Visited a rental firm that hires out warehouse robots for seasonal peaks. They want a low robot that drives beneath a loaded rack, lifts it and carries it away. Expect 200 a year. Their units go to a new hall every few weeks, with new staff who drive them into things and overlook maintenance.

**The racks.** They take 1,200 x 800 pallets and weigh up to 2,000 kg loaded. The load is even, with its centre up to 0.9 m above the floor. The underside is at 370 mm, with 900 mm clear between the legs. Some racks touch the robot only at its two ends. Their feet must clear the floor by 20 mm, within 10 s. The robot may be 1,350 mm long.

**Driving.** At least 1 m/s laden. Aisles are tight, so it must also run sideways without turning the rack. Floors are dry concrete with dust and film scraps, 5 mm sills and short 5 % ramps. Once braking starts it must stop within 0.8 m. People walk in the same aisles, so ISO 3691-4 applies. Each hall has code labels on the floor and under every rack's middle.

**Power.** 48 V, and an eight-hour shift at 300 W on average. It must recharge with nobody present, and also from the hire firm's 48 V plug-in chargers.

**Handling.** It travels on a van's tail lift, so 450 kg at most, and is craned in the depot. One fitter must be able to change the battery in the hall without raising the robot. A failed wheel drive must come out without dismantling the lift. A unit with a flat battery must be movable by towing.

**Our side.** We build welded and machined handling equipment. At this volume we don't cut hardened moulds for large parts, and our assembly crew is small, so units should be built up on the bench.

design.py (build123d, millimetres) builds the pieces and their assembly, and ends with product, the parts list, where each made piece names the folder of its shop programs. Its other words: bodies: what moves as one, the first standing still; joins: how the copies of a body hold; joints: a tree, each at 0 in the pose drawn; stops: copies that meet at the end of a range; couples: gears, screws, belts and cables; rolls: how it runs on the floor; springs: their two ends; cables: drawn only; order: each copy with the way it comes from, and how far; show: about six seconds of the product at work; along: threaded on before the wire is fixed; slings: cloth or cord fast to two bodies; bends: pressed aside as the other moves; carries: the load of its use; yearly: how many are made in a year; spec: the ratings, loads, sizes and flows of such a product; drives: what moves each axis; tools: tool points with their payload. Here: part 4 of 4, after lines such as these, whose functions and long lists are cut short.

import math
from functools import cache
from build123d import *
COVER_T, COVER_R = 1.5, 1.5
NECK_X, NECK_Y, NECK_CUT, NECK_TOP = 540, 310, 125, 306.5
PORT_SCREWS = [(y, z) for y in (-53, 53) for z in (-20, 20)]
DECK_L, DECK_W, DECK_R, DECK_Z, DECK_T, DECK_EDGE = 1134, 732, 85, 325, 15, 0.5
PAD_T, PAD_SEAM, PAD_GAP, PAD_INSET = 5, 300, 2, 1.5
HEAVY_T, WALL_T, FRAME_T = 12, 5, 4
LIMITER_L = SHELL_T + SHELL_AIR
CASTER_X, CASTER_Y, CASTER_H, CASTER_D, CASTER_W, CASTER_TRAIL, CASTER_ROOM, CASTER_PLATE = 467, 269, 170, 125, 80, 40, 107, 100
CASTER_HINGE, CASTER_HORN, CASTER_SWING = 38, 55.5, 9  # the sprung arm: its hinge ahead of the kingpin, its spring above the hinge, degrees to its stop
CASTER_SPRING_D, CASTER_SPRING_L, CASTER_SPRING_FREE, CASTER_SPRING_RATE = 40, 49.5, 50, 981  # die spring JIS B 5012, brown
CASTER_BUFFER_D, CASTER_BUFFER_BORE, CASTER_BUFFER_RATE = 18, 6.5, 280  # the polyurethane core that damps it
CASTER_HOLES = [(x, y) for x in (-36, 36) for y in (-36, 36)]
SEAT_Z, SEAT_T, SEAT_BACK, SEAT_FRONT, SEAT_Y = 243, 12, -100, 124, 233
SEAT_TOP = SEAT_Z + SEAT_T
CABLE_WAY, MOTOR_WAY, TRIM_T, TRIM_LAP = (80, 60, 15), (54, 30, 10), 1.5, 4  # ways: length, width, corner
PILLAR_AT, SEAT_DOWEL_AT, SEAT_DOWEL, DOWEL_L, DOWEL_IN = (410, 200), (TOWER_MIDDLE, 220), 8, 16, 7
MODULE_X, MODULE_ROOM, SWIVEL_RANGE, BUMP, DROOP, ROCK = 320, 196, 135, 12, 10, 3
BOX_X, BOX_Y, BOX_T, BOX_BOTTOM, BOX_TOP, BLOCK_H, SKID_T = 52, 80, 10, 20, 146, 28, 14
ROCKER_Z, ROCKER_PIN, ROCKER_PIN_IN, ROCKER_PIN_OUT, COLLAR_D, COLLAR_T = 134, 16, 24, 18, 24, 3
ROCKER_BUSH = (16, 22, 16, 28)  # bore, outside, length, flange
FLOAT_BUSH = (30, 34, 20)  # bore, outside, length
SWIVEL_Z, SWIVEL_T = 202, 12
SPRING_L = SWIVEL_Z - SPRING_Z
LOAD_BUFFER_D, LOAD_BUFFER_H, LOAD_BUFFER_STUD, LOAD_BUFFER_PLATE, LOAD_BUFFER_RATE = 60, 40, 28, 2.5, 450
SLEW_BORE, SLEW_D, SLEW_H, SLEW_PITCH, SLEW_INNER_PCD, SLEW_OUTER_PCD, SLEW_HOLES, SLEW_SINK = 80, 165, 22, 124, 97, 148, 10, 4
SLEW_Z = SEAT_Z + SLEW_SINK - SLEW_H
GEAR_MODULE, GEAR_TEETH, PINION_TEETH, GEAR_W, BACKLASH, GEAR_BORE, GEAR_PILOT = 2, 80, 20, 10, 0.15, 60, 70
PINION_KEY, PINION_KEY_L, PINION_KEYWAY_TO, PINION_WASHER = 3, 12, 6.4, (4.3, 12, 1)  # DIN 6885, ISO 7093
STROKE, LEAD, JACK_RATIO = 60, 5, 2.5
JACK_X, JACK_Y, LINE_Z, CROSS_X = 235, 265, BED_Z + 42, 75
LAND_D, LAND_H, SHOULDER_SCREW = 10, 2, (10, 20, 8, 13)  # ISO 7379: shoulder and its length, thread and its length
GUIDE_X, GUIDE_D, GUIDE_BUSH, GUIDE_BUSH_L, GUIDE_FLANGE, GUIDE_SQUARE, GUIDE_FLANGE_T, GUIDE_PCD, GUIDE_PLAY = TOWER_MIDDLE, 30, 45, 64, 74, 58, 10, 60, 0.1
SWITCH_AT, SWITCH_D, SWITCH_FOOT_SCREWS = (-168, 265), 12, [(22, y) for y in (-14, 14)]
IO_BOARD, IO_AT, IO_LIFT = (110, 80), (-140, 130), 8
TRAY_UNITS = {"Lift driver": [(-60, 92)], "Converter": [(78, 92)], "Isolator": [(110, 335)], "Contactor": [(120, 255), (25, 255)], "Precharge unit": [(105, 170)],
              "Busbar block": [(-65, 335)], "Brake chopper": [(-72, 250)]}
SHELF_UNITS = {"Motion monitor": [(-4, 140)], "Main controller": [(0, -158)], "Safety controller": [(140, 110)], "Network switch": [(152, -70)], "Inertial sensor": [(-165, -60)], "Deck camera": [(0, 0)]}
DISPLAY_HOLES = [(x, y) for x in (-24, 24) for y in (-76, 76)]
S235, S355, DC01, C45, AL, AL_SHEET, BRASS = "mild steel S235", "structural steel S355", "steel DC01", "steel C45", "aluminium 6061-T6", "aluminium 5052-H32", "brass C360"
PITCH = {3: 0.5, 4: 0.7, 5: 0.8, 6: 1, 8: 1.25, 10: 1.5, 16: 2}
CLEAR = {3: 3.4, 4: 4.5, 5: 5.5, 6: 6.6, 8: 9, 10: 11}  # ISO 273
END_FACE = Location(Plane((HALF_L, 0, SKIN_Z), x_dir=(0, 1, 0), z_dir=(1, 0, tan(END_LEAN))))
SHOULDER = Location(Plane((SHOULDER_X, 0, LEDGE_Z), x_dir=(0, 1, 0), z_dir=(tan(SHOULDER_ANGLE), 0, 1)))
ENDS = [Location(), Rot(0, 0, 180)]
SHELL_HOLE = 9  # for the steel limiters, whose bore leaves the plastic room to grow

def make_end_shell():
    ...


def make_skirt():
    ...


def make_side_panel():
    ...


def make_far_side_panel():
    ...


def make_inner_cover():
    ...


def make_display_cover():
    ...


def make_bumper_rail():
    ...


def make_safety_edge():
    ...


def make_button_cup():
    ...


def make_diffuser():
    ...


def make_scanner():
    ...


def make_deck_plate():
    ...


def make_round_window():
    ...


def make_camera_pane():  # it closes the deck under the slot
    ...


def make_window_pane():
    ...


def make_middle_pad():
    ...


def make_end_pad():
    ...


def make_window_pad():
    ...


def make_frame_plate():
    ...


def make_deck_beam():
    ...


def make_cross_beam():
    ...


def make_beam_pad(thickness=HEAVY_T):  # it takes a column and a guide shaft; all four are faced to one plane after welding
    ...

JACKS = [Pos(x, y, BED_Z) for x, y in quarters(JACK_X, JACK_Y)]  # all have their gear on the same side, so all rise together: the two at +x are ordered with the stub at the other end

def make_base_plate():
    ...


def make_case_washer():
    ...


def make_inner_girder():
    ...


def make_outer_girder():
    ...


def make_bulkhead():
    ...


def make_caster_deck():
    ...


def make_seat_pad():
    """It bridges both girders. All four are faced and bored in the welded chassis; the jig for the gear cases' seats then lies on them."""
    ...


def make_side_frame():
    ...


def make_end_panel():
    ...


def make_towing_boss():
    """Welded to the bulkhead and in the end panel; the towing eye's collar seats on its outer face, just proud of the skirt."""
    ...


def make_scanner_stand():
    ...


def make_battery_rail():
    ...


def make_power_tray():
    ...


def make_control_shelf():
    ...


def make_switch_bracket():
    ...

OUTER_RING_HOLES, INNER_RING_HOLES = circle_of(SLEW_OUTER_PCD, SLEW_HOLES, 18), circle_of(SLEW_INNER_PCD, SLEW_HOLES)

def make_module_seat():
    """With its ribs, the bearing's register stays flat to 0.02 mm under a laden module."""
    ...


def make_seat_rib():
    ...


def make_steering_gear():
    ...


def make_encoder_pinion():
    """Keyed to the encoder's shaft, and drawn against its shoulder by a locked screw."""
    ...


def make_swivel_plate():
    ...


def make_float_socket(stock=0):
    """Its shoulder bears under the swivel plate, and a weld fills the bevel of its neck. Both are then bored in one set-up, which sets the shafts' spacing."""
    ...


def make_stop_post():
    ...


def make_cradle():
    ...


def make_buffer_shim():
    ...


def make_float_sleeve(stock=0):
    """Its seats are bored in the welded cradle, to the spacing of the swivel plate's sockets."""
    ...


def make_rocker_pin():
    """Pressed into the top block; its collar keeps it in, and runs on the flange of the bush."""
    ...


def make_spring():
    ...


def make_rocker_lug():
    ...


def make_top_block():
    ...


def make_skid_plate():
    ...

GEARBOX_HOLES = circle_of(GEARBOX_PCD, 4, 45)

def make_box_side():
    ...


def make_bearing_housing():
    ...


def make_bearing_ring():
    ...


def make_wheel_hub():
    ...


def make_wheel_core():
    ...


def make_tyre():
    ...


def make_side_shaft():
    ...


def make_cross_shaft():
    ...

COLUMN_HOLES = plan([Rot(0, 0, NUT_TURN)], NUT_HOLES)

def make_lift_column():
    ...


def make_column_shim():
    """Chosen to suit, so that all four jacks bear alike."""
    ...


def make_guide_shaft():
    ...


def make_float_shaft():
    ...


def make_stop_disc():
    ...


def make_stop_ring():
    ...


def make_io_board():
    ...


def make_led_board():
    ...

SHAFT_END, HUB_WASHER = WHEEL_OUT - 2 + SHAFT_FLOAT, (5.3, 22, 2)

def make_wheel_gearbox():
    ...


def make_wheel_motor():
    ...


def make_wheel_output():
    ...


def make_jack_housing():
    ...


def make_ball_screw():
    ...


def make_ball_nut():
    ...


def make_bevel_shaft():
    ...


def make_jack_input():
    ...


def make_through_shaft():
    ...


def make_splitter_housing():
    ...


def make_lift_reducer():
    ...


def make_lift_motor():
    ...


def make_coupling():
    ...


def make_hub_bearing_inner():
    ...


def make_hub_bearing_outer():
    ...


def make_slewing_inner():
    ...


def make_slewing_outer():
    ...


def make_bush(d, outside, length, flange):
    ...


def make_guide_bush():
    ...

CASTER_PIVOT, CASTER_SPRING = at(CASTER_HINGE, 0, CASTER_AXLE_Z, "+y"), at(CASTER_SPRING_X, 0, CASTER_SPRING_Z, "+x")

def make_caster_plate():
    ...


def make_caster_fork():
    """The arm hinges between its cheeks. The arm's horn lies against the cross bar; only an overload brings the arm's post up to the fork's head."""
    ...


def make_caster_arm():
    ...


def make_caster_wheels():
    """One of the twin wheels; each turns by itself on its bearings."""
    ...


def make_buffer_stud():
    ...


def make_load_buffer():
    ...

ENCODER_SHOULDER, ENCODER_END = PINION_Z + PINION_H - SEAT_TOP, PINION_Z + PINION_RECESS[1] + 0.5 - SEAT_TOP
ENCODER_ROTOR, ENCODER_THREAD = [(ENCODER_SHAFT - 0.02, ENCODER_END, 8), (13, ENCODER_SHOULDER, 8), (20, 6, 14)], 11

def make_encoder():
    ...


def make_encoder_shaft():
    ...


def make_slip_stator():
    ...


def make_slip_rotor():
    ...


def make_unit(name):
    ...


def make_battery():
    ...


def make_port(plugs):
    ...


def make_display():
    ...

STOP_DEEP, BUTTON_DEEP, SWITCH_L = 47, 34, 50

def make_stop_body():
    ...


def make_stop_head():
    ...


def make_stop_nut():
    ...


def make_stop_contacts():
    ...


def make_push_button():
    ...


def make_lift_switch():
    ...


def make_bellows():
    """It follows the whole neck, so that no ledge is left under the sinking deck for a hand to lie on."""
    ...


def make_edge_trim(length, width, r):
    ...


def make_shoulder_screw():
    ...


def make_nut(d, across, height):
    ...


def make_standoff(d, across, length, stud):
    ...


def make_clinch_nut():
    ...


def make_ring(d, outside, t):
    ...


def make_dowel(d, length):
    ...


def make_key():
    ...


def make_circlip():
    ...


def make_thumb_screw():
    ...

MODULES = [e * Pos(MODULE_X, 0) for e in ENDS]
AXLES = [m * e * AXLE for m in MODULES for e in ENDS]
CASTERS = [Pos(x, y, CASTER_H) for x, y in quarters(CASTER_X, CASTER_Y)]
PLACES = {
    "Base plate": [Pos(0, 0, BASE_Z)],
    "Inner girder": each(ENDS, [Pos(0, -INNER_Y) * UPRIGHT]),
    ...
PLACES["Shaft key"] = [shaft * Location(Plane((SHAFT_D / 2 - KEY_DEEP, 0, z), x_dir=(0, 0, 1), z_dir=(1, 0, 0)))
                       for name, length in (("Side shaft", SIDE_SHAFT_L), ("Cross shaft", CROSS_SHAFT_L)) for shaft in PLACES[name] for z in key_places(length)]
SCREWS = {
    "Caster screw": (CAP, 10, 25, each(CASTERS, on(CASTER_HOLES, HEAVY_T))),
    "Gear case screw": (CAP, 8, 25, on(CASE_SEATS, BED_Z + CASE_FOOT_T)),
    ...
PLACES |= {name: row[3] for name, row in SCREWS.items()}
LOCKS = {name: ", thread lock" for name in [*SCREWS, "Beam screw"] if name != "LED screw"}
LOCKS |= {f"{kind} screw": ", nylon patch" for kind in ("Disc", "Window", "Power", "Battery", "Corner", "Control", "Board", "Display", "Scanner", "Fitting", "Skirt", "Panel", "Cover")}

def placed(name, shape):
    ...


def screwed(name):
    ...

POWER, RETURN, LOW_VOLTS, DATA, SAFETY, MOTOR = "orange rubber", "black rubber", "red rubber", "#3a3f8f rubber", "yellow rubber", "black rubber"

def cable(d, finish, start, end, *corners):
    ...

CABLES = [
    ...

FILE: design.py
    cable(4, SAFETY, "Safety controller-1 12", "Precharge unit-1 coil", (180, 169, 286), (143, 222, 261), (105, 160, 182)),
    cable(4, SAFETY, "Safety controller-1 5", "Push button-1", (164, -13, 270), (170, -73, 300), (192, -139, 261), (255, -204, 261), (279, -226, 277), (410, -226, 277), (541, -225, 181)),
    cable(4, SAFETY, "Safety controller-1 chopper", "Brake chopper-1 alarm", (60, 126, 270), (53, 177, 283), (-72, 236, 239)),
    cable(5, SAFETY, "Safety controller-1 monitor", "Motion monitor-1 link", (55, 94, 286), (55, 54, 290), (22, 54, 290), (22, 79, 290), (36, 90, 284)),
    cable(6, SAFETY, "Motion monitor-1 drive 1", "Wheel driver-1 safety", (32, 189, 270), (43, 203, 263), (256, 203, 263), (279, 223, 279), (342, 223, 279)),
    cable(6, SAFETY, "Motion monitor-1 drive 2", "Wheel driver-2 safety", (14, 202, 284), (67, 200, 264), (68, -71, 264), (266, -223, 264), (298, -223, 279)),
    cable(6, SAFETY, "Motion monitor-1 drive 3", "Wheel driver-3 safety", (-22, 201, 284), (-54, 201, 284), (-179, 12, 263), (-247, -183, 263), (-284, -223, 279), (-342, -223, 279)),
    cable(6, SAFETY, "Motion monitor-1 drive 4", "Wheel driver-4 safety", (-40, 215, 270), (-250, 209, 254), (-274, 223, 270), (-298, 223, 279)),
    cable(6, SAFETY, "Motion monitor-1 lift", "Lift driver-1 safety", (-4, 209, 270), (-60, 211, 247), (-60, 92, 247)),
    cable(5, SAFETY, "Motion monitor-1 steering 1", "Steering encoder-1", (20, 65, 270), (90, 33, 270), (90, 33, 230), (259, 172, 230), (423, 172, 230), (469, 80, 277), (469, 0, 277)),
    cable(5, SAFETY, "Motion monitor-1 steering 2", "Steering encoder-2", (-44, 83, 270), (-65, 81, 262), (-251, 113, 262), (-260, 106, 272), (-283, 105, 288), (-370, 105, 288), (-473, 24, 288), (-465, 0, 277)),
    cable(4, SAFETY, "Motion monitor-1 release", "Push button-2", (-28, 84, 284), (-71, 86, 299), (-176, 220, 299), (-231, 211, 204), (-524, 211, 203), (-541, 225, 180)),
    cable(5, LOW_VOLTS, "Motion monitor-1 rescue", "Service port-1 rescue", (-12, 90, 270), (-65, 45, 263), (-83, 33, 249), (-251, 194, 171), (-512, 194, 170), (-513, -30, 170)),
]

if __name__ == "__main__":
    assembly = Compound(children=[
        *placed("Base plate", make_base_plate()),  # Base plate
        *placed("Inner girder", make_inner_girder()),  # Inner girder
        *placed("Outer girder", make_outer_girder()),  # Outer girder
        *placed("Bulkhead", make_bulkhead()),  # Bulkhead
        *placed("Caster deck", make_caster_deck()),  # Caster deck
        *placed("Seat pad", make_seat_pad()),  # Seat pad
        *placed("Seat dowel", make_dowel(SEAT_DOWEL, DOWEL_L)),  # Seat dowel
        *placed("Side frame", make_side_frame()),  # Side frame
        *placed("End panel", make_end_panel()),  # End panel
        *placed("Towing boss", make_towing_boss()),  # Towing boss
        *placed("Caster plate", make_caster_plate()),  # Caster plate
        *placed("Caster fork", make_caster_fork()),  # Caster fork
        *placed("Caster arm", make_caster_arm()),  # Caster arm
        *placed("Caster spring", make_ring(CASTER_SPRING_D / 2, CASTER_SPRING_D, CASTER_SPRING_L)),  # Caster spring
        *placed("Caster buffer", make_ring(CASTER_BUFFER_BORE, CASTER_BUFFER_D, CASTER_SPRING_L)),  # Caster buffer
        *placed("Caster wheels", make_caster_wheels()),  # Caster wheels
        *placed("Case washer", make_case_washer()),  # Case washer
        *placed("Jack housing", make_jack_housing()),  # Jack housing
        *placed("Jack input", make_jack_input()),  # Jack input
        *placed("Ball screw", make_ball_screw()),  # Ball screw
        *placed("Ball nut", make_ball_nut()),  # Ball nut
        *placed("Splitter housing", make_splitter_housing()),  # Splitter housing
        *placed("Splitter input", make_bevel_shaft()),  # Splitter input
        *placed("Splitter output", make_through_shaft()),  # Splitter output
        *placed("Lift reducer", make_lift_reducer()),  # Lift reducer
        *placed("Lift motor", make_lift_motor()),  # Lift motor
        *placed("Lift output", make_through_shaft()),  # Lift output
        *placed("Side shaft", make_side_shaft()),  # Side shaft
        *placed("Cross shaft", make_cross_shaft()),  # Cross shaft
        *placed("Coupling", make_coupling()),  # Coupling
        *placed("Lift column", make_lift_column()),  # Lift column
        *placed("Column shim", make_column_shim()),  # Column shim
        *placed("Guide bush", make_guide_bush()),  # Guide bush
        *placed("Guide shaft", make_guide_shaft()),  # Guide shaft
        *placed("Stop disc", make_stop_disc()),  # Stop disc
        *placed("Stop ring", make_stop_ring()),  # Stop ring
        *placed("Deck beam", make_deck_beam()),  # Deck beam
        *placed("Cross beam", make_cross_beam()),  # Cross beam
        *placed("Beam pad", make_beam_pad()),  # Beam pad
        *placed("Frame plate", make_frame_plate()),  # Frame plate
        *placed("Deck plate", make_deck_plate()),  # Deck plate
        *placed("Camera pane", make_camera_pane()),  # Camera pane
        *placed("Round window", make_round_window()),  # Round window
        *placed("Window pane", make_window_pane()),  # Window pane
        *placed("Middle pad", make_middle_pad()),  # Middle pad
        *placed("End pad", make_end_pad()),  # End pad
        *placed("Window pad", make_window_pad()),  # Window pad
        *placed("Module seat", make_module_seat()),  # Module seat
        *placed("Seat rib", make_seat_rib()),  # Seat rib
        *placed("Slip ring", make_slip_stator()),  # Slip ring
        *placed("Slip ring rotor", make_slip_rotor()),  # Slip ring rotor
        *placed("Stop post", make_stop_post()),  # Stop post
        *placed("Slewing outer ring", make_slewing_outer()),  # Slewing outer ring
        *placed("Slewing inner ring", make_slewing_inner()),  # Slewing inner ring
        *placed("Steering encoder", make_encoder()),  # Steering encoder
        *placed("Encoder shaft", make_encoder_shaft()),  # Encoder shaft
        *placed("Encoder pinion", make_encoder_pinion()),  # Encoder pinion
        *placed("Pinion washer", make_ring(*PINION_WASHER)),  # Pinion washer
        *placed("Steering gear", make_steering_gear()),  # Steering gear
        *placed("Swivel plate", make_swivel_plate()),  # Swivel plate
        *placed("Float socket", make_float_socket()),  # Float socket
        *placed("Float shaft", make_float_shaft()),  # Float shaft
        *placed("Float sleeve", make_float_sleeve()),  # Float sleeve
        *placed("Float bush", make_ring(FLOAT_BUSH[0] + 0.08, *FLOAT_BUSH[1:])),  # Float bush
        *placed("Spring", make_spring()),  # Spring
        *placed("Cradle", make_cradle()),  # Cradle
        *placed("Buffer shim", make_buffer_shim()),  # Buffer shim
        *placed("Load buffer", make_load_buffer()),  # Load buffer
        *placed("Load buffer stud", make_buffer_stud()),  # Load buffer stud
        *placed("Rocker lug", make_rocker_lug()),  # Rocker lug
        *placed("Rocker bush", make_bush(*ROCKER_BUSH)),  # Rocker bush
        *placed("Rocker pin", make_rocker_pin()),  # Rocker pin
        *placed("Top block", make_top_block()),  # Top block
        *placed("Skid plate", make_skid_plate()),  # Skid plate
        *placed("Box side", make_box_side()),  # Box side
        *placed("Wheel gearbox", make_wheel_gearbox()),  # Wheel gearbox
        *placed("Wheel motor", make_wheel_motor()),  # Wheel motor
        *placed("Wheel output", make_wheel_output()),  # Wheel output
        *placed("Bearing housing", make_bearing_housing()),  # Bearing housing
        *placed("Wheel hub", make_wheel_hub()),  # Wheel hub
        *placed("Hub bearing outer ring", make_hub_bearing_outer()),  # Hub bearing outer ring
        *placed("Hub bearing inner ring", make_hub_bearing_inner()),  # Hub bearing inner ring
        *placed("Bearing ring", make_bearing_ring()),  # Bearing ring
        *placed("Circlip", make_circlip()),  # Circlip
        *placed("Hub washer", make_ring(*HUB_WASHER)),  # Hub washer
        *placed("Wheel core", make_wheel_core()),  # Wheel core
        *placed("Tyre", make_tyre()),  # Tyre
        *placed("Wheel driver", make_unit("Wheel driver")),  # Wheel driver
        *placed("Cover pillar", make_standoff(6, 10, NECK_TOP - COVER_T - SEAT_TOP, 10)),  # Cover pillar
        *placed("Power tray", make_power_tray()),  # Power tray
        *placed("Tray nut", make_clinch_nut()),  # Tray nut
        *placed("Control shelf", make_control_shelf()),  # Control shelf
        *placed("Edge trim", make_edge_trim(*CABLE_WAY)),  # Edge trim
        *placed("Short edge trim", make_edge_trim(*MOTOR_WAY)),  # Short edge trim
        *placed("Lift driver", make_unit("Lift driver")),  # Lift driver
        *placed("Converter", make_unit("Converter")),  # Converter
        *placed("Isolator", make_unit("Isolator")),  # Isolator
        *placed("Contactor", make_unit("Contactor")),  # Contactor
        *placed("Precharge unit", make_unit("Precharge unit")),  # Precharge unit
        *placed("Busbar block", make_unit("Busbar block")),  # Busbar block
        *placed("Brake chopper", make_unit("Brake chopper")),  # Brake chopper
        *placed("Main controller", make_unit("Main controller")),  # Main controller
        *placed("Safety controller", make_unit("Safety controller")),  # Safety controller
        *placed("Motion monitor", make_unit("Motion monitor")),  # Motion monitor
        *placed("Network switch", make_unit("Network switch")),  # Network switch
        *placed("Inertial sensor", make_unit("Inertial sensor")),  # Inertial sensor
        *placed("Deck camera", make_unit("Deck camera")),  # Deck camera
        *placed("Floor camera", make_unit("Floor camera")),  # Floor camera
        *placed("Charge receiver", make_unit("Charge receiver")),  # Charge receiver
        *placed("Radio", make_unit("Radio")),  # Radio
        *placed("Speaker", make_unit("Speaker")),  # Speaker
        *placed("Battery", make_battery()),  # Battery
        *placed("Battery rail", make_battery_rail()),  # Battery rail
        *placed("Battery stop", make_thumb_screw()),  # Battery stop
        *placed("IO board", make_io_board()),  # IO board
        *placed("Board standoff", make_standoff(3, 5.5, IO_LIFT, 6)),  # Board standoff
        *placed("Switch bracket", make_switch_bracket()),  # Switch bracket
        *placed("Lift switch", make_lift_switch()),  # Lift switch
        *placed("Switch nut", make_nut(SWITCH_D, 17, 4)),  # Switch nut
        *placed("Scanner stand", make_scanner_stand()),  # Scanner stand
        *placed("Scanner", make_scanner()),  # Scanner
        *placed("Button cup", make_button_cup()),  # Button cup
        *placed("Stop button body", make_stop_body()),  # Stop button body
        *placed("Stop button head", make_stop_head()),  # Stop button head
        *placed("Stop button contacts", make_stop_contacts()),  # Stop button contacts
        *placed("Stop button nut", make_stop_nut()),  # Stop button nut
        *placed("Push button", make_push_button()),  # Push button
        *placed("Push button nut", make_nut(22, 26, 4)),  # Push button nut
        *placed("Charge socket", make_port(1)),  # Charge socket
        *placed("Service port", make_port(2)),  # Service port
        *placed("End shell", make_end_shell()),  # End shell
        *placed("Skirt", make_skirt()),  # Skirt
        *placed("Side panel", make_side_panel()),  # Side panel
        *placed("Far side panel", make_far_side_panel()),  # Far side panel
        *placed("Limiter", make_ring(CLEAR[6], SHELL_HOLE, LIMITER_L)),  # Limiter
        *placed("Diffuser", make_diffuser()),  # Diffuser
        *placed("LED board", make_led_board()),  # LED board
        *placed("Inner cover", make_inner_cover()),  # Inner cover
        *placed("Display cover", make_display_cover()),  # Display cover
        *placed("Clinch nut", make_clinch_nut()),  # Clinch nut
        *placed("Bellows", make_bellows()),  # Bellows
        *placed("Display", make_display()),  # Display
        *placed("Bumper rail", make_bumper_rail()),  # Bumper rail
        *placed("Safety edge", make_safety_edge()),  # Safety edge
        *placed("Shaft key", make_key()),  # Shaft key
        *screwed("Caster screw"),  # Caster screw, thread lock
        *screwed("Gear case screw"),  # Gear case screw, thread lock
        *screwed("Column screw"),  # Column screw, thread lock
        *placed("Beam screw", make_shoulder_screw()),  # Beam screw, thread lock
        *screwed("Guide screw"),  # Guide screw, thread lock
        *screwed("Bush screw"),  # Bush screw, thread lock
        *screwed("Disc screw"),  # Disc screw, nylon patch
        *screwed("Deck screw"),  # Deck screw, thread lock
        *screwed("Window screw"),  # Window screw, nylon patch
        *screwed("Seat screw"),  # Seat screw, thread lock
        *screwed("Outer ring screw"),  # Outer ring screw, thread lock
        *screwed("Inner ring screw"),  # Inner ring screw, thread lock
        *screwed("Encoder screw"),  # Encoder screw, thread lock
        *screwed("Pinion screw"),  # Pinion screw, thread lock
        *screwed("Slip ring screw"),  # Slip ring screw, thread lock
        *screwed("Post screw"),  # Post screw, thread lock
        *screwed("Shaft screw"),  # Shaft screw, thread lock
        *screwed("Lug screw"),  # Lug screw, thread lock
        *screwed("Block screw"),  # Block screw, thread lock
        *screwed("Skid screw"),  # Skid screw, thread lock
        *screwed("Housing screw"),  # Housing screw, thread lock
        *screwed("Ring screw"),  # Ring screw, thread lock
        *screwed("Hub screw"),  # Hub screw, thread lock
        *screwed("Wheel screw"),  # Wheel screw, thread lock
        *screwed("Driver screw"),  # Driver screw, thread lock
        *screwed("Tray screw"),  # Tray screw, thread lock
        *screwed("Power screw"),  # Power screw, nylon patch
        *screwed("Camera screw"),  # Camera screw, thread lock
        *screwed("Receiver screw"),  # Receiver screw, thread lock
        *screwed("Corner screw"),  # Corner screw, nylon patch
        *screwed("Battery screw"),  # Battery screw, nylon patch
        *screwed("Battery rail screw"),  # Battery rail screw, thread lock
        *screwed("Bracket screw"),  # Bracket screw, thread lock
        *screwed("Shelf screw"),  # Shelf screw, thread lock
        *screwed("Control screw"),  # Control screw, nylon patch
        *screwed("Board screw"),  # Board screw, nylon patch
        *screwed("LED screw"),  # LED screw
        *screwed("Display screw"),  # Display screw, nylon patch
        *screwed("Scanner screw"),  # Scanner screw, nylon patch
        *screwed("Fitting screw"),  # Fitting screw, nylon patch
        *screwed("Rail screw"),  # Rail screw, thread lock
        *screwed("Skirt screw"),  # Skirt screw, nylon patch
        *screwed("Panel screw"),  # Panel screw, nylon patch
        *screwed("Cover screw"),  # Cover screw, nylon patch
    ])


# ======== The product ========
def title(name):
    return name + LOCKS.get(name, "")


def copies(*names):
    return [f"{title(name)}-{k + 1}" for name in names for k in range(len(PLACES[name]))]


def share(names, k, of):
    """The k-th of so many equal shares of the copies: those of one module, axle or end."""
    names = [names] if isinstance(names, str) else names
    return [c for name in names for n in [len(PLACES[name]) // of] for c in copies(name)[k * n:(k + 1) * n]]


def place_of(copy):
    name, _, k = copy.rpartition("-")
    return PLACES[name.split(",")[0]][int(k) - 1]


def spot(place):
    return [round(v, 3) for v in place.position]


def way(place, times=1):
    return [round(v * times, 5) for v in Plane(place).z_dir]


def made(name, material, finish, **more):
    return {name: {"folder": name.lower().replace(" ", "_"), "material": material, "finish": finish, **more}}


def bought(sold_as, pieces):
    """The pieces of one bought unit: name: (material, finish, grams, threads...)."""
    return {name: {"bought": sold_as, "material": material, "finish": finish, "grams": grams, **({"threads": threads} if threads else {})}
            for name, (material, finish, grams, *threads) in pieces.items()}


def threads(points, d, z0, z1, male=False, pitch=None):
    return [{"male": male, "d": d, "pitch": pitch or PITCH[d], "from": [x, y, z0], "to": [x, y, z1]} for x, y in points]


FRAME_PAINT, BLACK_PAINT, ZINC, OXIDE = "dark grey paint", "#19191b paint", "zinc steel", "blackened steel"
AXIS = [(0, 0)]
PIECES = {}
for piece in (
    *[made(n, S235, FRAME_PAINT) for n in ("Base plate", "Inner girder", "Outer girder", "Bulkhead", "Caster deck", "Seat pad", "Side frame", "End panel", "Towing boss")],
    *[made(n, S235, ZINC) for n in ("Box side", "Bearing ring", "Scanner stand", "Switch bracket", "Power tray", "Control shelf")],
    *[made(n, C45, OXIDE) for n in ("Steering gear", "Stop post", "Rocker pin", "Bearing housing", "Wheel hub", "Side shaft", "Cross shaft", "Case washer", "Lift column", "Stop disc")],
    *[made(n, AL, "aluminium") for n in ("Rocker lug", "Top block", "Skid plate", "Deck plate", "Wheel core", "Battery rail")],
    *[made(n, S355, FRAME_PAINT) for n in ("Deck beam", "Cross beam", "Beam pad", "Frame plate")],
    *[made(n, S355, ZINC) for n in ("Module seat", "Seat rib", "Swivel plate", "Float socket", "Cradle", "Float sleeve")],
    *[made(n, DC01, ZINC) for n in ("Column shim", "Buffer shim")],
    *[made(n, "rubber NBR", "#222224 rubber") for n in ("Middle pad", "End pad", "Window pad", "Stop ring")],
    *[made(n, DC01, BLACK_PAINT) for n in ("Skirt", "Side panel", "Far side panel")],
    *[made(n, DC01, "#b9bcc6 paint") for n in ("Inner cover", "Display cover")],
    made("End shell", "ABS", "#ecebec plastic"),
    made("Bumper rail", AL_SHEET, "aluminium"),
    made("Button cup", AL, BLACK_PAINT),
    made("Diffuser", "acrylic", "#4cf5a6 plastic"),
    *[made(n, "acrylic", "clear") for n in ("Window pane", "Camera pane")],
    made("Round window", "stainless steel 430", "polished stainless steel"),
    made("Encoder pinion", BRASS, "brass"),
    made("Tyre", "TPU", "#c8501e plastic"),
    made("Spring", "spring steel", OXIDE),
    *[made(n, "hardened shaft steel", "ground steel") for n in ("Guide shaft", "Float shaft")],
    made("IO board", "FR4", "green"),
    made("LED board", "FR4", "white"),
    bought("right-angle servo gearmotor 48 V 500 W 3000 rpm, gearbox 20:1, 28 N m, 70 N m peak, with safety encoder and spring brake 2.5 N m",
           {"Wheel gearbox": ("aluminium", "aluminium", 1900, *threads(GEARBOX_HOLES, 6, BOX_Y, BOX_Y - 15)), "Wheel motor": ("aluminium", "black paint", 2500),
            "Wheel output": ("steel", "bright steel", 500, *threads(AXIS, 5, SHAFT_END, SHAFT_END - 14))}),
    bought("right-angle servo gearmotor 48 V 750 W 3000 rpm, reducer 10:1, 21 N m, through shaft, with absolute safety encoder and spring brake 3.2 N m",
           {"Lift reducer": ("aluminium", "aluminium", 2000), "Lift motor": ("aluminium", "black paint", 3300), "Lift output": ("steel", "bright steel", 270)}),
    bought("ball screw jack 32 x 5, 18.8 kN, with bevel gearbox 2.5:1, one input shaft (two jacks with it at the gear's end, two at the other), thrust bearings and seals",
           {"Jack housing": ("cast iron", "#8c1d1d paint", 3200), "Jack input": ("steel", "bright steel", 220), "Ball screw": ("bearing steel", "bright steel", 1000),
            "Ball nut": ("bearing steel", "grey steel", 620)}),
    bought("T bevel gearbox 1:1, 30 N m, shafts 14", {"Splitter housing": ("cast iron", "#8c1d1d paint", 2900), "Splitter input": ("steel", "bright steel", 110), "Splitter output": ("steel", "bright steel", 270)}),
    bought("jaw coupling 40 x 50 with clamp hubs and keyways, bores 14, 17 N m", {"Coupling": ("aluminium", "aluminium", 130)}),
    bought(f"spring-loaded twin-wheel swivel castor, {CASTER_D} polyurethane, {CASTER_H} high, trail {CASTER_TRAIL}, tapped plate, 1000 kg; its spring free length {CASTER_SPRING_FREE}, {CASTER_SPRING_RATE} N/mm, with a damping core of {CASTER_BUFFER_RATE} N/mm",
           {"Caster plate": ("steel", ZINC, 1100, *threads(CASTER_HOLES, 10, 0, -HEAVY_T)), "Caster fork": ("steel", ZINC, 1330), "Caster arm": ("steel", ZINC, 930),
            "Caster spring": ("spring steel", "brown paint", 260), "Caster buffer": ("polyurethane rubber", "#c8501e rubber", 14), "Caster wheels": ("polyurethane on steel", "#c8501e plastic", 1450)}),
    bought(f"rubber stop buffer {LOAD_BUFFER_D} x {LOAD_BUFFER_H} with stud M10, 65 Shore A, {LOAD_BUFFER_RATE} N/mm, 2600 N steady",
           {"Load buffer": ("rubber", "black rubber", 122), "Load buffer stud": ("steel", ZINC, 72, *threads(AXIS, 10, 0, -LOAD_BUFFER_STUD, True))}),
    bought("bolted crossed roller bearing 80 x 165 x 22, static 50.9 kN",
           {"Slewing outer ring": ("bearing steel", "ground steel", 1479), "Slewing inner ring": ("bearing steel", "ground steel", 1121, *threads(INNER_RING_HOLES, 5, 0, SLEW_H))}),
    bought("double-row angular contact ball bearing 3205-2RS, 25 x 52 x 20.6, static 15 kN", {"Hub bearing outer ring": ("bearing steel", "ground steel", 110), "Hub bearing inner ring": ("bearing steel", "ground steel", 70)}),
    bought("plain linear bush 30 x 45 x 64, PTFE-lined aluminium, square flange 58, static 12 kN", {"Guide bush": ("aluminium", "aluminium", 190)}),
    bought("PTFE-lined composite bush 30 x 34 x 20, ISO 3547", {"Float bush": ("steel", "grey steel", 30)}),
    bought("flanged sintered bush 16 x 22 x 16, flange 28 x 3", {"Rocker bush": ("sintered bronze", "bronze", 24)}),
    bought("multi-turn absolute safety encoder 38 mm, keyed shaft 10 with end thread, CANopen Safety, PL d, 24 V",
           {"Steering encoder": ("aluminium", "black paint", 130), "Encoder shaft": ("stainless steel", "stainless steel", 50, *threads(AXIS, 4, ENCODER_END, ENCODER_END + ENCODER_THREAD))}),
    bought("flanged slip ring 56 x 88 for servo motors, 6 ways of 20 A (40 A peak), 4 of 2 A and 12 screened for encoders, with leads and keyed plugs",
           {"Slip ring": ("aluminium", "black paint", 380), "Slip ring rotor": ("PA6", "black plastic", 170)}),
    bought("LiFePO4 battery pack 48 V 50 Ah with BMS protection and thermistors, 100 A peak", {"Battery": ("steel", "#27406e paint", 24000)}),
    bought("servo driver 48 V 20 A, 40 A peak, CANopen, with two-channel STO, 24 V logic supply and encoder repeat", {"Wheel driver": ("aluminium", "black paint", 450), "Lift driver": ("aluminium", "black paint", 450)}),
    bought("DC/DC converter 48 V to 24 V 300 W, five fused outputs", {"Converter": ("aluminium", "aluminium", 540)}),
    bought("battery isolator switch with padlockable handle, fuse 100 A and two auxiliary fuses 10 A", {"Isolator": ("PA6", "red plastic", 380)}),
    bought("DC contactor 48 V 100 A with mirror contact, coil 24 V with suppressor diode", {"Contactor": ("PA6", "black plastic", 230)}),
    bought("precharge unit 48 V, force-guided relay with coil 24 V and 47 ohm resistor", {"Precharge unit": ("aluminium", "brass", 80)}),
    bought("two-pole busbar block 48 V 100 A with six time-lag fuses 25 A", {"Busbar block": ("PA6", "grey plastic", 420)}),
    bought("brake chopper 56 V with resistor 1 ohm, 3 kW peak, 5 kJ, with short-circuit monitor and thermal cut-out on an alarm contact", {"Brake chopper": ("aluminium", "aluminium", 450)}),
    bought("vehicle controller 24 V 25 W, fanless, CAN and Ethernet", {"Main controller": ("aluminium", "dark grey paint", 950)}),
    bought("safety controller 24 V, PL e, three relay outputs with feedback inputs", {"Safety controller": ("PC", "yellow plastic", 320)}),
    bought("safe motion monitor 24 V, PL d, five axes: STO, SS1, safe speed and direction, two-channel brake outputs", {"Motion monitor": ("PC", "yellow plastic", 380)}),
    bought("Ethernet switch, 7 ports with power, 24 V", {"Network switch": ("aluminium", "blue paint", 180)}),
    bought("inertial sensor, six axes, 5 V", {"Inertial sensor": ("aluminium", "orange paint", 50)}),
    bought("code-reading camera with LEDs round its lens, Ethernet, 24 V", {"Deck camera": ("aluminium", "black paint", 170), "Floor camera": ("aluminium", "black paint", 130)}),
    bought("inductive charging receiver 48 V 1 kW, potted coil", {"Charge receiver": ("PA6", "black plastic", 1100)}),
    bought("Wi-Fi client with aerial, Ethernet, 24 V", {"Radio": ("ABS", "grey plastic", 90)}),
    bought("warning speaker 24 V 3 W", {"Speaker": ("ABS", "black plastic", 90)}),
    bought("status display 5 inch, 24 V, with brass inserts", {"Display": ("ABS", "#6d6a86 plastic", 190, *threads(DISPLAY_HOLES, 3, 0, 5))}),
    bought("safety laser scanner 270 degrees, 24 V 4 W", {"Scanner": ("aluminium", "#141416 plastic", 670)}),
    bought("safety edge, EPDM switch profile 31 x 18, self-adhesive, with lead", {"Safety edge": ("rubber EPDM", "#2a2b2e rubber", 850)}),
    bought("panel charging socket 48 V 30 A, two poles and pilot contact, keyed, with brass inserts", {"Charge socket": ("PA6", "black plastic", 130, *threads(PORT_SCREWS, 3, 0, -9))}),
    bought("panel service port, Ethernet, USB and 24 V inlet, with brass inserts", {"Service port": ("PA6", "black plastic", 120, *threads(PORT_SCREWS, 3, 0, -9))}),
    bought("inductive proximity switch M12 x 1, 4 mm, 24 V", {"Lift switch": ("brass", "nickel", 25, *threads(AXIS, SWITCH_D, 0, SWITCH_L - 6, True, 1))}),
    bought("sensor nut M12 x 1", {"Switch nut": ("brass", "nickel", 4, *threads(AXIS, SWITCH_D, 0, 4, False, 1))}),
    bought("emergency stop button 22 mm, 40 mm head, twist release, 2 NC",
           {"Stop button body": ("pa6", "#8f1d1a plastic", 14, *threads(AXIS, 22, -13, -0.5, True, 1.5)), "Stop button head": ("pa6", "#a8231e plastic", 14), "Stop button contacts": ("pa6", "grey plastic", 28),
            "Stop button nut": ("pa6", "grey plastic", 4, *threads(AXIS, 22, -8, -2, False, 1.5))}),
    bought("stainless push button 22 mm with guard collar, momentary, 5 A",
           {"Push button": ("stainless steel 304", "stainless steel", 70, *threads(AXIS, 22, -16, 0, True, 1)), "Push button nut": ("brass", "nickel", 6, *threads(AXIS, 22, 0, 4, False, 1))}),
    bought("knurled thumb screw M5 x 10, with collar, head 20 x 11.5", {"Battery stop": ("stainless steel 303", "stainless steel", 15.4, *threads(AXIS, 5, 0, -10, True))}),
    bought("hexagon standoff M6 x 50, male-female", {"Cover pillar": ("steel", ZINC, 32, *threads(AXIS, 6, -10, 0, True), *threads(AXIS, 6, 50, 38))}),
    bought("hexagon standoff M3 x 8, male-female", {"Board standoff": ("brass", "brass", 2, *threads(AXIS, 3, -6, 0, True), *threads(AXIS, 3, IO_LIFT, 2))}),
    bought("parallel key DIN6885 A 5 x 5 x 20, steel C45", {"Shaft key": (C45, "bright steel", 3.7)}),
    bought("shaft circlip DIN 471 25 x 1.2, groove 23.9 x 1.3", {"Circlip": ("spring steel", OXIDE, 1.8)}),
    bought("shaft end washer 5.3 x 22 x 2", {"Hub washer": ("steel", ZINC, 5.6)}),
    bought("shaft end washer 4.3 x 12 x 1", {"Pinion washer": ("steel", ZINC, 0.8)}),
    bought("shoulder screw 10 x 20, M8, ISO 7379, 12.9", {title("Beam screw"): ("steel", OXIDE, 26.6, *threads(AXIS, 8, -2.8, -SHOULDER_SCREW[3], True))}),
    bought("knurled compression limiter 6.6 x 9 x 5", {"Limiter": ("steel", ZINC, 1.2)}),
    bought("lift table bellows 1072 x 612, eight-sided, coated fabric, 18 to 100 high", {"Bellows": ("fabric", "#222224 rubber", 240)}),
    bought("grommet strip for 3 mm sheet, cut to length", {"Edge trim": ("rubber EPDM", "black rubber", 6), "Short edge trim": ("rubber EPDM", "black rubber", 4)}),
    {"Clinch nut": {"bought": "CLINCH M5"}, "Tray nut": {"bought": "CLINCH M5"}, "Seat dowel": {"bought": f"ISO2338 {SEAT_DOWEL}x{DOWEL_L}"}},
    {title(name): {"bought": f"{standard} M{d}x{length}", "finish": {"Panel screw": "stainless steel", "Window screw": OXIDE, "Skirt screw": OXIDE}.get(name, ZINC)} for name, (standard, d, length, _) in SCREWS.items()},
):
    PIECES |= piece

UP, DOWN, FAR = [0, 0, 1], [0, 0, -1], 450
BODIES, JOINTS, STOPS, COUPLES, SPRINGS, DRIVES, JOINS = {"chassis": ["Base plate-1"]}, [], [], [], [], [], []


def joint(name, kind, parent, members, place, axis=UP, **more):
    BODIES[name] = members
    JOINTS.append({"name": name, "type": kind, "on": parent, "moves": name, "at": spot(place), "axis": axis, **more})


def join(kind, firsts, seconds):
    """Joins each of the first copies to the second in whose share it lies."""
    JOINS.extend([a, seconds[k * len(seconds) // len(firsts)], kind] for k, a in enumerate(firsts))


# The lift: motor, cross shaft, two splitters, two side lines, four jacks. 25 motor turns raise the deck by one lead.
# Deck and payload, 20.5 kN, ask 0.9 N m of the motor and 0.65 N m of its brake; the driver's current limit holds the lift to its rating.
DISC_SET = ["Stop disc", "Disc screw"]  # the first half of their copies is on the deck's guides, the second on the float shafts
joint("lift", "slide", "chassis", copies("Deck plate", "Frame plate", "Deck beam", "Cross beam", "Beam pad", "Round window", "Window screw", "Camera pane", "Window pane", "Middle pad", "End pad", "Window pad", "Deck screw",
                                         "Beam screw", "Guide shaft", "Guide screw", "Stop ring", "Lift column", "Column shim", "Column screw", "Ball nut") + share(DISC_SET, 0, 2), Pos(GUIDE_X, JACK_Y, SEAT_Z), range=[0, STROKE])
STOPS += [{"joint": "lift", "at": 0, "between": ["Stop ring-5", "Guide bush-1"]}, {"joint": "lift", "at": STROKE, "between": ["Stop ring-1", "Guide bush-1"]}]
for k in range(4):
    joint(f"jack {k + 1}", "hinge", "chassis", [f"Ball screw-{k + 1}"], JACKS[k])
for k in range(2):
    joint(f"side line {k + 1}", "hinge", "chassis", [f"Side shaft-{k + 1}", f"Splitter output-{k + 1}", f"Jack input-{k + 1}", f"Jack input-{k + 3}", *share(["Coupling", "Shaft key"], k, 3)], PLACES["Side shaft"][k], [1, 0, 0])
joint("cross line", "hinge", "chassis", [*copies("Cross shaft", "Lift output", "Splitter input"), *share(["Coupling", "Shaft key"], 2, 3)], PLACES["Cross shaft"][0], [0, 1, 0])
COUPLES += [{"follows": follower, "drive": driver, "ratio": ratio, "between": between, "unit": True} for follower, driver, ratio, between in (
    ("jack 1", "lift", -360 / LEAD, ["Ball screw-1", "Ball nut-1"]),
    ("side line 1", "jack 1", JACK_RATIO, ["Jack input-1", "Ball screw-1"]),
    ("jack 3", "side line 1", 1 / JACK_RATIO, ["Ball screw-3", "Jack input-3"]),
    ("cross line", "side line 1", 1, ["Splitter input-1", "Splitter output-1"]),
    ("side line 2", "cross line", 1, ["Splitter output-2", "Splitter input-2"]),
    ("jack 2", "side line 2", 1 / JACK_RATIO, ["Ball screw-2", "Jack input-2"]),
    ("jack 4", "side line 2", 1 / JACK_RATIO, ["Ball screw-4", "Jack input-4"]))]
DRIVES.append({"joint": "lift", "by": ["Lift reducer-1", "Lift output-1"], "rated": 30000, "peak": 45000, "speed": 10, "brake": True})

# The modules: swivel, float, rocker, two wheels. They steer by the difference of their wheels; a bump under one wheel raises the float and tilts the rocker, a hollow lets the float droop.
# Casters and modules are all sprung, and share the payload from its first 150 kg on. Empty, as drawn, the casters stand on their stops and the springs put 2.5 kN on the drive wheels.
# A caster gives from 0.35 kN on, by 638 N/mm, for 12.2 mm (8.1 kN); a module by 36 N/mm, and from 0.5 mm on by 936 N/mm with its two buffers.
#   payload, kg                    0   300   900   2000
#   grip at friction 0.6, kN     1.5   1.9   3.4    6.2
#   a sill of 5 mm asks, kN      0.4   0.9   1.8    3.3, and 3.6 sideways
# With 2,000 kg the chassis sinks 4.6 mm: a caster carries 3.3 kN, a module 5.1 kN. With that load's centre 0.9 m up and the trail counted, the lowest caster
# gives 6.3 mm in a stop ahead, 7.3 mm in a stop sideways, 6.7 mm on the sill, and 8.1 mm with the load 100 mm off centre.
# The motors pull 1.5 kN, 3.7 kN at peak. Laden, 0.3 m/s2 ask 1.2 kN, a slope of 5 % 1.6 kN, swinging all casters from rest 1.5 kN.
# Every stop ahead is a ramp of 1.2 m/s2, 0.58 m from 1.18 m/s. Sideways it is 0.8 m/s2, 0.63 m from 1 m/s, the most that the motion monitor allows there. At any payload it needs a friction of 0.23 at most, 0.34 down the slope. The brakes, 667 N a wheel, close at rest.
# A rocker is free at any height of its float; over a level floor it has room to tilt only with the float raised
for m, module in enumerate(MODULES):
    n, (*posts, dog) = m + 1, share("Stop post", m, 2)
    joint(f"swivel {n}", "hinge", "chassis", [*share(["Swivel plate", "Float socket", "Float shaft", "Slewing inner ring", "Steering gear", "Slip ring rotor", "Inner ring screw", "Shaft screw"], m, 2),
                                              *share(DISC_SET, 2 + m, 4), dog, share("Post screw", m, 2)[-1]], module * Pos(0, 0, SLEW_Z), range=[-SWIVEL_RANGE, SWIVEL_RANGE])
    joint(f"encoder {n}", "hinge", "chassis", share(["Encoder pinion", "Encoder shaft", "Pinion washer", "Pinion screw"], m, 2), PLACES["Encoder pinion"][m])
    joint(f"float {n}", "slide", f"swivel {n}", share(["Cradle", "Float sleeve", "Float bush", "Rocker lug", "Rocker bush", "Lug screw", "Spring", "Buffer shim", "Load buffer", "Load buffer stud"], m, 2), module * Pos(0, 0, SWIVEL_Z), range=[-DROOP, BUMP])
    joint(f"rocker {n}", "hinge", f"float {n}", share(["Top block", "Rocker pin", "Skid plate", "Box side", "Block screw", "Skid screw", "Wheel gearbox", "Wheel motor", "Bearing housing", "Housing screw",
                                                      "Hub bearing outer ring", "Bearing ring", "Ring screw"], m, 2), module * Pos(0, 0, ROCKER_Z), [1, 0, 0], range=[-ROCK, ROCK], after={f"float {n}": BUMP})
    COUPLES.append({"follows": f"encoder {n}", "drive": f"swivel {n}", "ratio": -GEAR_TEETH / PINION_TEETH, "between": [f"Encoder pinion-{n}", f"Steering gear-{n}"]})
    STOPS += [{"joint": f"swivel {n}", "at": s * SWIVEL_RANGE, "between": [dog, post]} for s, post in zip((-1, 1), posts)]
    STOPS += [{"joint": f"float {n}", "at": end, "between": [f"Float sleeve-{2 * n}", other]} for end, other in ((-DROOP, f"Stop disc-{4 + 2 * n}"), (BUMP, f"Float socket-{2 * n}"))]
    STOPS += [{"joint": f"rocker {n}", "at": s * ROCK, "between": [f"Top block-{n}", f"Cradle-{n}"]} for s in (-1, 1)]
    SPRINGS += [{"copy": c, "from": [f"float {n}", spot(place_of(c))], "to": [f"swivel {n}", spot(place_of(c) * Pos(0, 0, SPRING_L))]} for c in share("Spring", m, 2)]
for k in range(4):
    n = k + 1
    joint(f"wheel {n}", "hinge", f"rocker {k // 2 + 1}", share(["Wheel core", "Tyre", "Wheel hub", "Wheel screw", "Hub bearing inner ring", "Circlip", "Wheel output", "Hub washer", "Hub screw"], k, 4), PLACES["Tyre"][k], [0, 1, 0])
    DRIVES.append({"joint": f"wheel {n}", "by": [f"Wheel gearbox-{n}", f"Wheel output-{n}"], "rated": 28, "peak": 70, "speed": 900, "brake": True})
    joint(f"caster {n}", "hinge", "chassis", [f"Caster fork-{n}", f"Caster spring-{n}", f"Caster buffer-{n}"], CASTERS[k])
    joint(f"caster arm {n}", "hinge", f"caster {n}", [f"Caster arm-{n}"], CASTERS[k] * CASTER_PIVOT, [0, 1, 0], range=[0, CASTER_SWING])
    STOPS += [{"joint": f"caster arm {n}", "at": end, "between": [f"Caster arm-{n}", f"Caster fork-{n}"]} for end in (0, CASTER_SWING)]
    seat = PLACES["Caster spring"][k]
    SPRINGS.append({"copy": f"Caster spring-{n}", "from": [f"caster arm {n}", spot(seat)], "to": [f"caster {n}", spot(seat * Pos(0, 0, CASTER_SPRING_L))]})
for k, place in enumerate(PLACES["Caster wheels"]):
    joint(f"caster wheel {k + 1}", "hinge", f"caster arm {k // 2 + 1}", [f"Caster wheels-{k + 1}"], place, [0, 1, 0])

# MIG welds in chassis, deck frame, module seats, swivel plates and cradles.
join("weld", copies("Side frame", "End panel", "Outer girder", "Bulkhead", "Inner girder"), ["Base plate-1"])
join("weld", copies("Towing boss"), copies("Bulkhead"))
join("weld", copies("Towing boss"), copies("End panel"))
join("weld", copies("Deck beam", "Cross beam"), ["Frame plate-1"])
join("weld", copies("Seat rib"), copies("Module seat"))
join("weld", copies("Float socket"), copies("Swivel plate"))
join("weld", copies("Float sleeve"), copies("Cradle"))
JOINS += [[cross, beam, "weld"] for cross in copies("Cross beam") for beam in copies("Deck beam")]
JOINS += [[f"Bulkhead-{a}", f"Inner girder-{b}", "weld"] for a in (1, 2) for b in (1, 2)]
JOINS += [[f"{plate}-{k + 1}", f"{under}-{2 - k % 2}", "weld"] for k in range(4) for plate in ("Caster deck", "Seat pad") for under in ("Inner girder", "Outer girder")]
JOINS += [[f"Beam pad-{k + 1}", f"Deck beam-{beam}", "weld"] for k, beam in enumerate((1, 2, 2, 1))]
for kind, first, second in (
    ("press", "Seat dowel", "Seat pad"), ("press", "Tray nut", "Power tray"), ("press", "Limiter", "End shell"), ("press", "Rocker bush", "Rocker lug"),
    ("press", "Rocker pin", "Top block"), ("press", "Hub bearing outer ring", "Bearing housing"), ("press", "Hub bearing inner ring", "Wheel hub"), ("press", "Float shaft", "Float socket"),
    ("press", "Caster buffer", "Caster fork"),
    ("snap", "Circlip", "Wheel hub"), ("overmould", "Tyre", "Wheel core"), ("glue", "Diffuser", "End shell"), ("glue", "Safety edge", "Bumper rail"), *[("glue", n, "Deck plate") for n in ("Camera pane", "Window pane", "Middle pad", "End pad", "Window pad")],
):
    join(kind, copies(first), copies(second))
for m in range(2):
    join("press", share("Float bush", 2 * m, 4), share("Float sleeve", m, 2))
    join("press", share("Float bush", 2 * m + 1, 4), share("Float sleeve", m, 2))
join("press", copies("Clinch nut"), copies("Inner cover", "Display cover"))
JOINS += [["Bellows-1", face, "glue"] for face in copies("Inner cover", "Display cover", "Deck plate")]  # both cuffs hold by self-adhesive hook-and-loop tape
LINES = [*[[f"Jack input-{k}", f"Splitter output-{k}", f"Side shaft-{k}", f"Jack input-{k + 2}"] for k in (1, 2)], ["Splitter input-1", "Lift output-1", "Cross shaft-1", "Splitter input-2"]]
JOINS += [[coupling, shaft, "clamp"] for k, row in enumerate(LINES) for j, coupling in enumerate(share("Coupling", k, 3)) for shaft in row[j:j + 2]]


def put(names, side=UP, travel=FAR):
    return {"put": names, "from": side, "travel": travel}


def swung(names, *path):
    return {"put": names, "path": [list(move) for move in path]}


def worked_in(name):
    return {"put": [name], "in_place": "threaded"}  # the strip is pushed onto its edge bit by bit


def axial(names, sign=1, travel=FAR):
    """Steps for pieces that go in along their own axis; those that come the same way share a step."""
    sides = {}
    for name in names:
        sides.setdefault(tuple(way(place_of(name), sign)), []).append(name)
    return [put(group, list(side), travel) for side, group in sides.items()]


def group(name, steps, side=UP, path=None):
    return [{"group": name, "steps": steps}, swung([f"@{name}"], *path) if path else put([f"@{name}"], side)]


def axle_steps(k):
    def own(*names):
        return share(names, k, 4)

    out, back = way(AXLES[k]), way(AXLES[k], -1)
    hub = [put(own("Bearing housing")), put(own("Hub bearing outer ring", "Hub bearing inner ring"), out), put(own("Bearing ring"), out), *axial(own("Ring screw")), put(own("Wheel hub"), out), put(own("Circlip"), back)]
    return group(f"axle {k + 1}", [put(own("Box side")), put(own("Wheel gearbox", "Wheel motor", "Wheel output"), back), *group(f"hub {k + 1}", hub, out), *axial(own("Housing screw")),
                                   put(own("Hub washer"), out), *axial(own("Hub screw"))], out)


def module_steps(m):
    def own(*names):
        return share(names, m, 2)

    box = [put(own("Top block")), *axial(own("Rocker pin")), *axle_steps(2 * m), *axle_steps(2 * m + 1), *axial(own("Block screw")), put(own("Skid plate"), DOWN), *axial(own("Skid screw"))]
    for k in (2 * m, 2 * m + 1):
        lug = PLACES["Rocker lug"][k]
        box += group(f"wheel {k + 1}", [put([f"Wheel core-{k + 1}"]), {"put": [f"Tyre-{k + 1}"], "in_place": "poured"}], way(AXLES[k]))
        box += group(f"lug {k + 1}", [put([f"Rocker lug-{k + 1}"]), *axial([f"Rocker bush-{k + 1}"])], path=[way(lug, 24), [0, 0, FAR]])
    box += [*axial(own("Wheel screw")), *group(f"cradle {m + 1}", [put(own("Cradle")), put(own("Float sleeve"), DOWN), *axial(own("Float bush"))]), *axial(own("Lug screw")), put(own("Spring"))]
    box += [put(own("Buffer shim")), *[put(share(["Load buffer", "Load buffer stud"], k, 4)) for k in (2 * m, 2 * m + 1)]]
    posts, screws, (discs, disc_screws) = own("Stop post"), own("Post screw"), [share(name, 2 + m, 4) for name in DISC_SET]
    swivel = [put(own("Swivel plate")), put(own("Float socket"), DOWN), put(posts[2:]), *axial(screws[2:]), put(own("Float shaft"), DOWN), *axial(own("Shaft screw"))]
    return group(f"module {m + 1}", [
        put(own("Module seat")), put(own("Seat rib")), put(posts[:2], DOWN), *axial(screws[:2]), put(own("Slewing outer ring", "Slewing inner ring"), DOWN), *axial(own("Outer ring screw")),
        put(own("Steering encoder", "Encoder shaft")), *axial(own("Encoder screw")), put(own("Encoder pinion"), DOWN), put(own("Pinion washer"), DOWN), *axial(own("Pinion screw")), put(own("Steering gear"), DOWN),
        *group(f"swivel plate {m + 1}", swivel, DOWN), *axial(own("Inner ring screw")), put(own("Slip ring", "Slip ring rotor")), *axial(own("Slip ring screw")),
        *group(f"box {m + 1}", box, DOWN), put(discs, DOWN), *axial(disc_screws),  # a clamp holds the springs down meanwhile; with these two discs off, the drive drops out below
        put(own("Wheel driver")), *axial(own("Driver screw")), put(own("Cover pillar"))])


def side_line_steps(k):
    """It is coupled on the bench, comes down between the seat pads, and is then moved sideways into the cross line's coupling."""
    def jack(n):  # its nut is run up the screw for the column's screws
        return [put([f"{name}-{n}" for name in ("Jack housing", "Jack input", "Ball screw", "Ball nut")]), put([f"Lift column-{n}"]),
                *[swung([screw], [0, 0, -26], [round(4 * v, 1) for v in (*hole, 0)]) for screw, hole in zip(share("Column screw", n - 1, 4), COLUMN_HOLES)]]

    right, left, out, (first, second, third) = [1, 0, 0], [-1, 0, 0], (1, -1)[k], share("Coupling", k, 3)
    shaft = [put([f"Side shaft-{k + 1}"]), put(share("Shaft key", k, 3))]
    return group(f"side line {k + 1}", [put(share(["Splitter housing", "Splitter input", "Splitter output"], k, 2)), put([first], right), *group(f"jack {k + 1} with column", jack(k + 1), right), put([second], left),
                                        *group(f"side shaft {k + 1}", shaft, left), put([third], left), *group(f"jack {k + 3} with column", jack(k + 3), left)],
                 path=[[0, 24 * out, 0], [0, 0, 2], [0, 11 * out, 0], [0, 0, FAR]])


def guide_steps(k):
    def own(*names):
        return share(names, k, 8)

    return group(f"guide {k + 1}", [put([f"Guide shaft-{k + 1}"]), put(own("Stop disc"), DOWN), *axial(own("Disc screw")), put(own("Stop ring")), put([f"Guide bush-{k + 1}"]), put([f"Stop ring-{k + 5}"])])


def end_steps(k):
    def own(*names):
        return share(names, k, 2)

    face = ENDS[k] * END_FACE
    out, behind = way(face), [way(face, -3), [0, 0, FAR]]
    return [swung([f"Button cup-{k + 1}", f"Button cup-{k + 3}", ("Charge socket-1", "Service port-1")[k]], way(face, -5), [0, 0, FAR]), *axial(own("Fitting screw")),
            put(own("Stop button body", "Stop button head"), out), put(own("Push button"), out),
            swung(own("Stop button nut"), way(face, -14), [0, 0, FAR]), swung(own("Push button nut"), way(face, -34), [0, 0, FAR]), swung(own("Stop button contacts"), *behind)]


def cover_steps(k):
    def own(*names):
        return share(names, k, 2)

    out, under = [(1, -1)[k], 0, 0], way(ENDS[k] * SHOULDER, -1)
    shell = [put(own("End shell")), *axial(own("Limiter")), put(own("Diffuser"), under), put(own("LED board"), under), *axial(own("LED screw"))]
    return [*group(f"shell {k + 1}", shell, out), put(own("Skirt"), out), *axial(own("Skirt screw")), put(own("Bumper rail"), out, 650), *axial(own("Rail screw")), put(own("Safety edge"), out, 650)]


ORDER = [
    {"put": ["Base plate-1"]}, *[put(copies(name)) for name in ("Side frame", "End panel", "Outer girder", "Inner girder", "Bulkhead", "Seat pad")], *axial(copies("Towing boss")), put(copies("Caster deck"), DOWN), put(copies("Seat dowel")),
    *[swung(share(["Caster plate", "Caster fork", "Caster arm", "Caster spring", "Caster buffer", "Caster wheels"], k, 4), [3.5, 0, 0], [0, 0, -FAR]) for k in range(4)], *axial(copies("Caster screw")),
    put(copies("Charge receiver")), *axial(copies("Receiver screw")), put(copies("Case washer")),
    *group("lift drive", [put(copies("Lift reducer", "Lift motor", "Lift output")), put(["Coupling-7"], [0, 1, 0]), put(["Coupling-8"], [0, -1, 0]),
                          *group("cross shaft", [put(copies("Cross shaft")), put(share("Shaft key", 2, 3))], [0, -1, 0]), put(["Coupling-9"], [0, -1, 0])]),
    *side_line_steps(0), *side_line_steps(1), *axial(copies("Gear case screw")),
    *[step for k in range(4) for step in guide_steps(k)], *axial(copies("Bush screw")),
    *group("power tray", [put(copies("Power tray")), *axial(copies("Tray nut")), worked_in("Edge trim-1"), worked_in("Short edge trim-1"), put(copies("Floor camera"), DOWN), *axial(copies("Camera screw")), put(copies("Switch bracket")), *axial(copies("Bracket screw")),
                          *axial(copies("Lift switch")), *axial(copies("Switch nut")), put(copies(*TRAY_UNITS, "Battery rail")), *axial(copies("Power screw", "Battery rail screw"))]), *axial(copies("Tray screw")),
    *end_steps(0), *end_steps(1), put(copies("Scanner stand", "Radio", "Speaker")), *axial(copies("Corner screw")),
    *module_steps(0), *module_steps(1), *axial(copies("Seat screw")),
    *group("control shelf", [put(copies("Control shelf")), worked_in("Edge trim-2"), worked_in("Edge trim-3"), put(copies(*SHELF_UNITS)), *axial(copies("Control screw")), put(copies("Board standoff")), put(copies("IO board")), *axial(copies("Board screw"))]),
    *axial(copies("Shelf screw")), put(copies("Battery"), [0, -1, 0]), *axial(copies("Battery screw")), swung(copies("Battery stop"), [0, 0, 11], [0, -FAR, 0]),
    *cover_steps(0), *cover_steps(1), put(copies("Scanner")), *axial(copies("Scanner screw")),
    *group("inner cover", [put(copies("Inner cover")), *axial(share("Clinch nut", 0, 2))]),
    *group("display cover", [put(copies("Display cover")), *axial(share("Clinch nut", 1, 2)), put(copies("Display")), *axial(copies("Display screw"))]), *axial(copies("Cover screw")),
    put(copies("Side panel"), [0, -1, 0]), put(copies("Far side panel"), [0, 1, 0]), *axial(copies("Panel screw")),
    put(copies("Bellows", "Column shim")), *group("deck frame", [put(copies("Frame plate")), put(copies("Deck beam"), DOWN), put(copies("Cross beam"), DOWN), put(copies("Beam pad"), DOWN)]),
    *axial(copies("Guide screw")), *axial(copies("Beam screw")),  # the guides place the frame first; the columns then find their places in its clearance holes
    *group("deck", [put(copies("Deck plate")), put(copies("Camera pane")), put(copies("Window pane"), DOWN), put(copies("Middle pad", "End pad", "Window pad"))]),
    *axial(copies("Deck screw")), put(copies("Round window")), *axial(copies("Window screw")),
]

product = {
    "name": "Under-ride lifting mobile robot (AGV), 2000 kg",
    "yearly": 200,
    "pieces": PIECES,
    "bodies": BODIES,
    "joins": JOINS,
    "joints": JOINTS,
    "stops": STOPS,
    "couples": COUPLES,
    "springs": SPRINGS,
    "bends": [pair for k in range(4) for pair in ([f"Load buffer-{k + 1}", f"Swivel plate-{k // 2 + 1}"], [f"Caster buffer-{k + 1}", f"Caster arm-{k + 1}"])],
    "slings": [["Bellows-1", "chassis", "lift"]],
    "drives": DRIVES,
    "tools": [{"on": "Middle pad-1", "at": [0, 0, DECK_Z + DECK_T + PAD_T], "payload_kg": 2000}],
    "carries": [{"on": copies("Middle pad", "End pad", "Window pad"), "newtons": 19620}],
    # With both swivels at 90 it runs sideways as well
    "rolls": {"along": [1, 0, 0], "wheels": [*[[f"wheel {n}", f"Tyre-{n}"] for n in range(1, 5)], *[[f"caster wheel {n}", f"Caster wheels-{n}"] for n in range(1, 9)]]},
    # 48 V, 50 A, 100 A peak, on single cores of 16 mm2: battery plus > isolator with its fuse > contactors 1 and 2 in series > busbar; busbar > battery minus.
    #   The isolator's handle, outside the far side panel, switches everything off and takes a padlock; the fuses lie behind that panel. Neither pole is on the chassis.
    #   The charge receiver (20 A) and the charge socket (30 A) feed the battery's own protected charging ports; the socket's pilot contact bars driving.
    # 48 V, 25 A fuses: busbar > wheel drivers 1 to 4 and lift driver, on twin 2.5 mm2. Each driver has a "motor" cable with the phases and the
    #   brake's pair (wheel 13 A, 33 A peak; lift limited to 11 A, 16 A peak), and an "encoder" cable. The drivers' own limit keeps their sum under 100 A.
    #   Those of the wheels end on each side of their module's slip ring, which has three ways of 20 A, two of 2 A and six screened ones for each motor.
    # 48 V, 25 A fuse: busbar > brake chopper, on twin 2.5 mm2. It holds the bus under 56 V and takes the 1.7 kJ of a stop (in pulses, 42 A r.m.s. for one second)
    #   or the 200 W of the sinking deck, with the contactors open too. If its transistor fails short or its resistor overheats, its "alarm" contact opens, and the
    #   safety controller drops both contactors at once, within 0.1 s or 0.3 kJ. Behind that, the 51 A of such a short are twice the fuse's rating.
    # 24 V, 12 A: isolator aux 1 > converter, with its return to the busbar > main controller (1.1 A), safety controller (2 A), network switch (1.5 A), IO board (0.6 A),
    #   motion monitor (3.6 A, with the five brakes and the drivers' logic).
    # 5 V, 0.5 A: on the IO board, for its controller and its RS-485 link.
    # Main controller: CAN to wheel drivers 2 and 1, to wheel drivers 3 and 4, to lift driver and battery. It also feeds and reads inertial sensor and display.
    # Network switch: both scanners, deck and floor cameras, radio, service port.
    # IO board: LED boards 1 to 4, speaker, lift switches 1 (bottom) and 2 (top).
    # Motion monitor: a "safety" cable to each driver with two STO channels, its 24 V logic supply, the only feed of its brake, and the signals of its motor's encoder.
    #   It reads both steering encoders, and gives the safety controller safe speed, direction and deck height, by which that switches the scanners' fields:
    #   long ahead at full speed, short only under 0.1 m/s between a rack's legs. The main controller has the steering angles from there.
    # Safety controller: two channels each from stop buttons 1 and 2, scanners 1 and 2 (which it feeds) and safety edges 1 and 2; one from the chopper's alarm.
    #   A scanner's stop is SS1: the motors brake at 1.2 m/s2, sideways at 0.8, then STO and brakes follow; the contactors stay closed, and it clears by itself.
    #   A stop button or an edge gives the same watched ramp, and after 1.3 s at the latest STO, brakes and both contactors; push button 1 resets that and starts the robot.
    #   The precharge relay then fills the drivers' capacitors for a second. Each coil's cable brings back a mirror contact: one that sticks bars the reset.
    #   The bellows closes the gap over the neck. The scanners see legs, not hands: the deck sinks only while their fields, an arm's length all round, are clear of all but the rack's legs.
    # Recovery: with the drives off, holding push button 2 opens the wheel brakes for towing; with a flat battery, on 24 V from the service port's inlet.
    #   A portable 24 V pack and an M16 eye bolt for the towing bosses come with each unit.
    # There is no fan: the heat of drivers and chopper goes into the steel that they stand on.
    # The harness is tied down every 150 mm and keeps 8 mm or more from all that moves. The ties aren't drawn
    "cables": CABLES,
    "order": ORDER,
    "show": [
        {"light": True, "move": {"roll": 500}, "seconds": 1.5},
        {"move": {"lift": STROKE}, "seconds": 1.5},
        {"move": {"swivel 1": 90, "swivel 2": 90, **{f"caster {n}": 90 for n in range(1, 5)}}, "seconds": 1},
        {"move": {"swivel 1": 0, "swivel 2": 0, **{f"caster {n}": 0 for n in range(1, 5)}}, "seconds": 1},
        {"move": {"roll": 1000}, "seconds": 1.5},
        {"move": {"lift": 0}, "seconds": 1.5},
    ],
    "spec": {"size": [1218, 818, 345], "grams": 386000, "volts": 48, "watts": 300, "run_hours": 8},  # the mass is an estimate
}
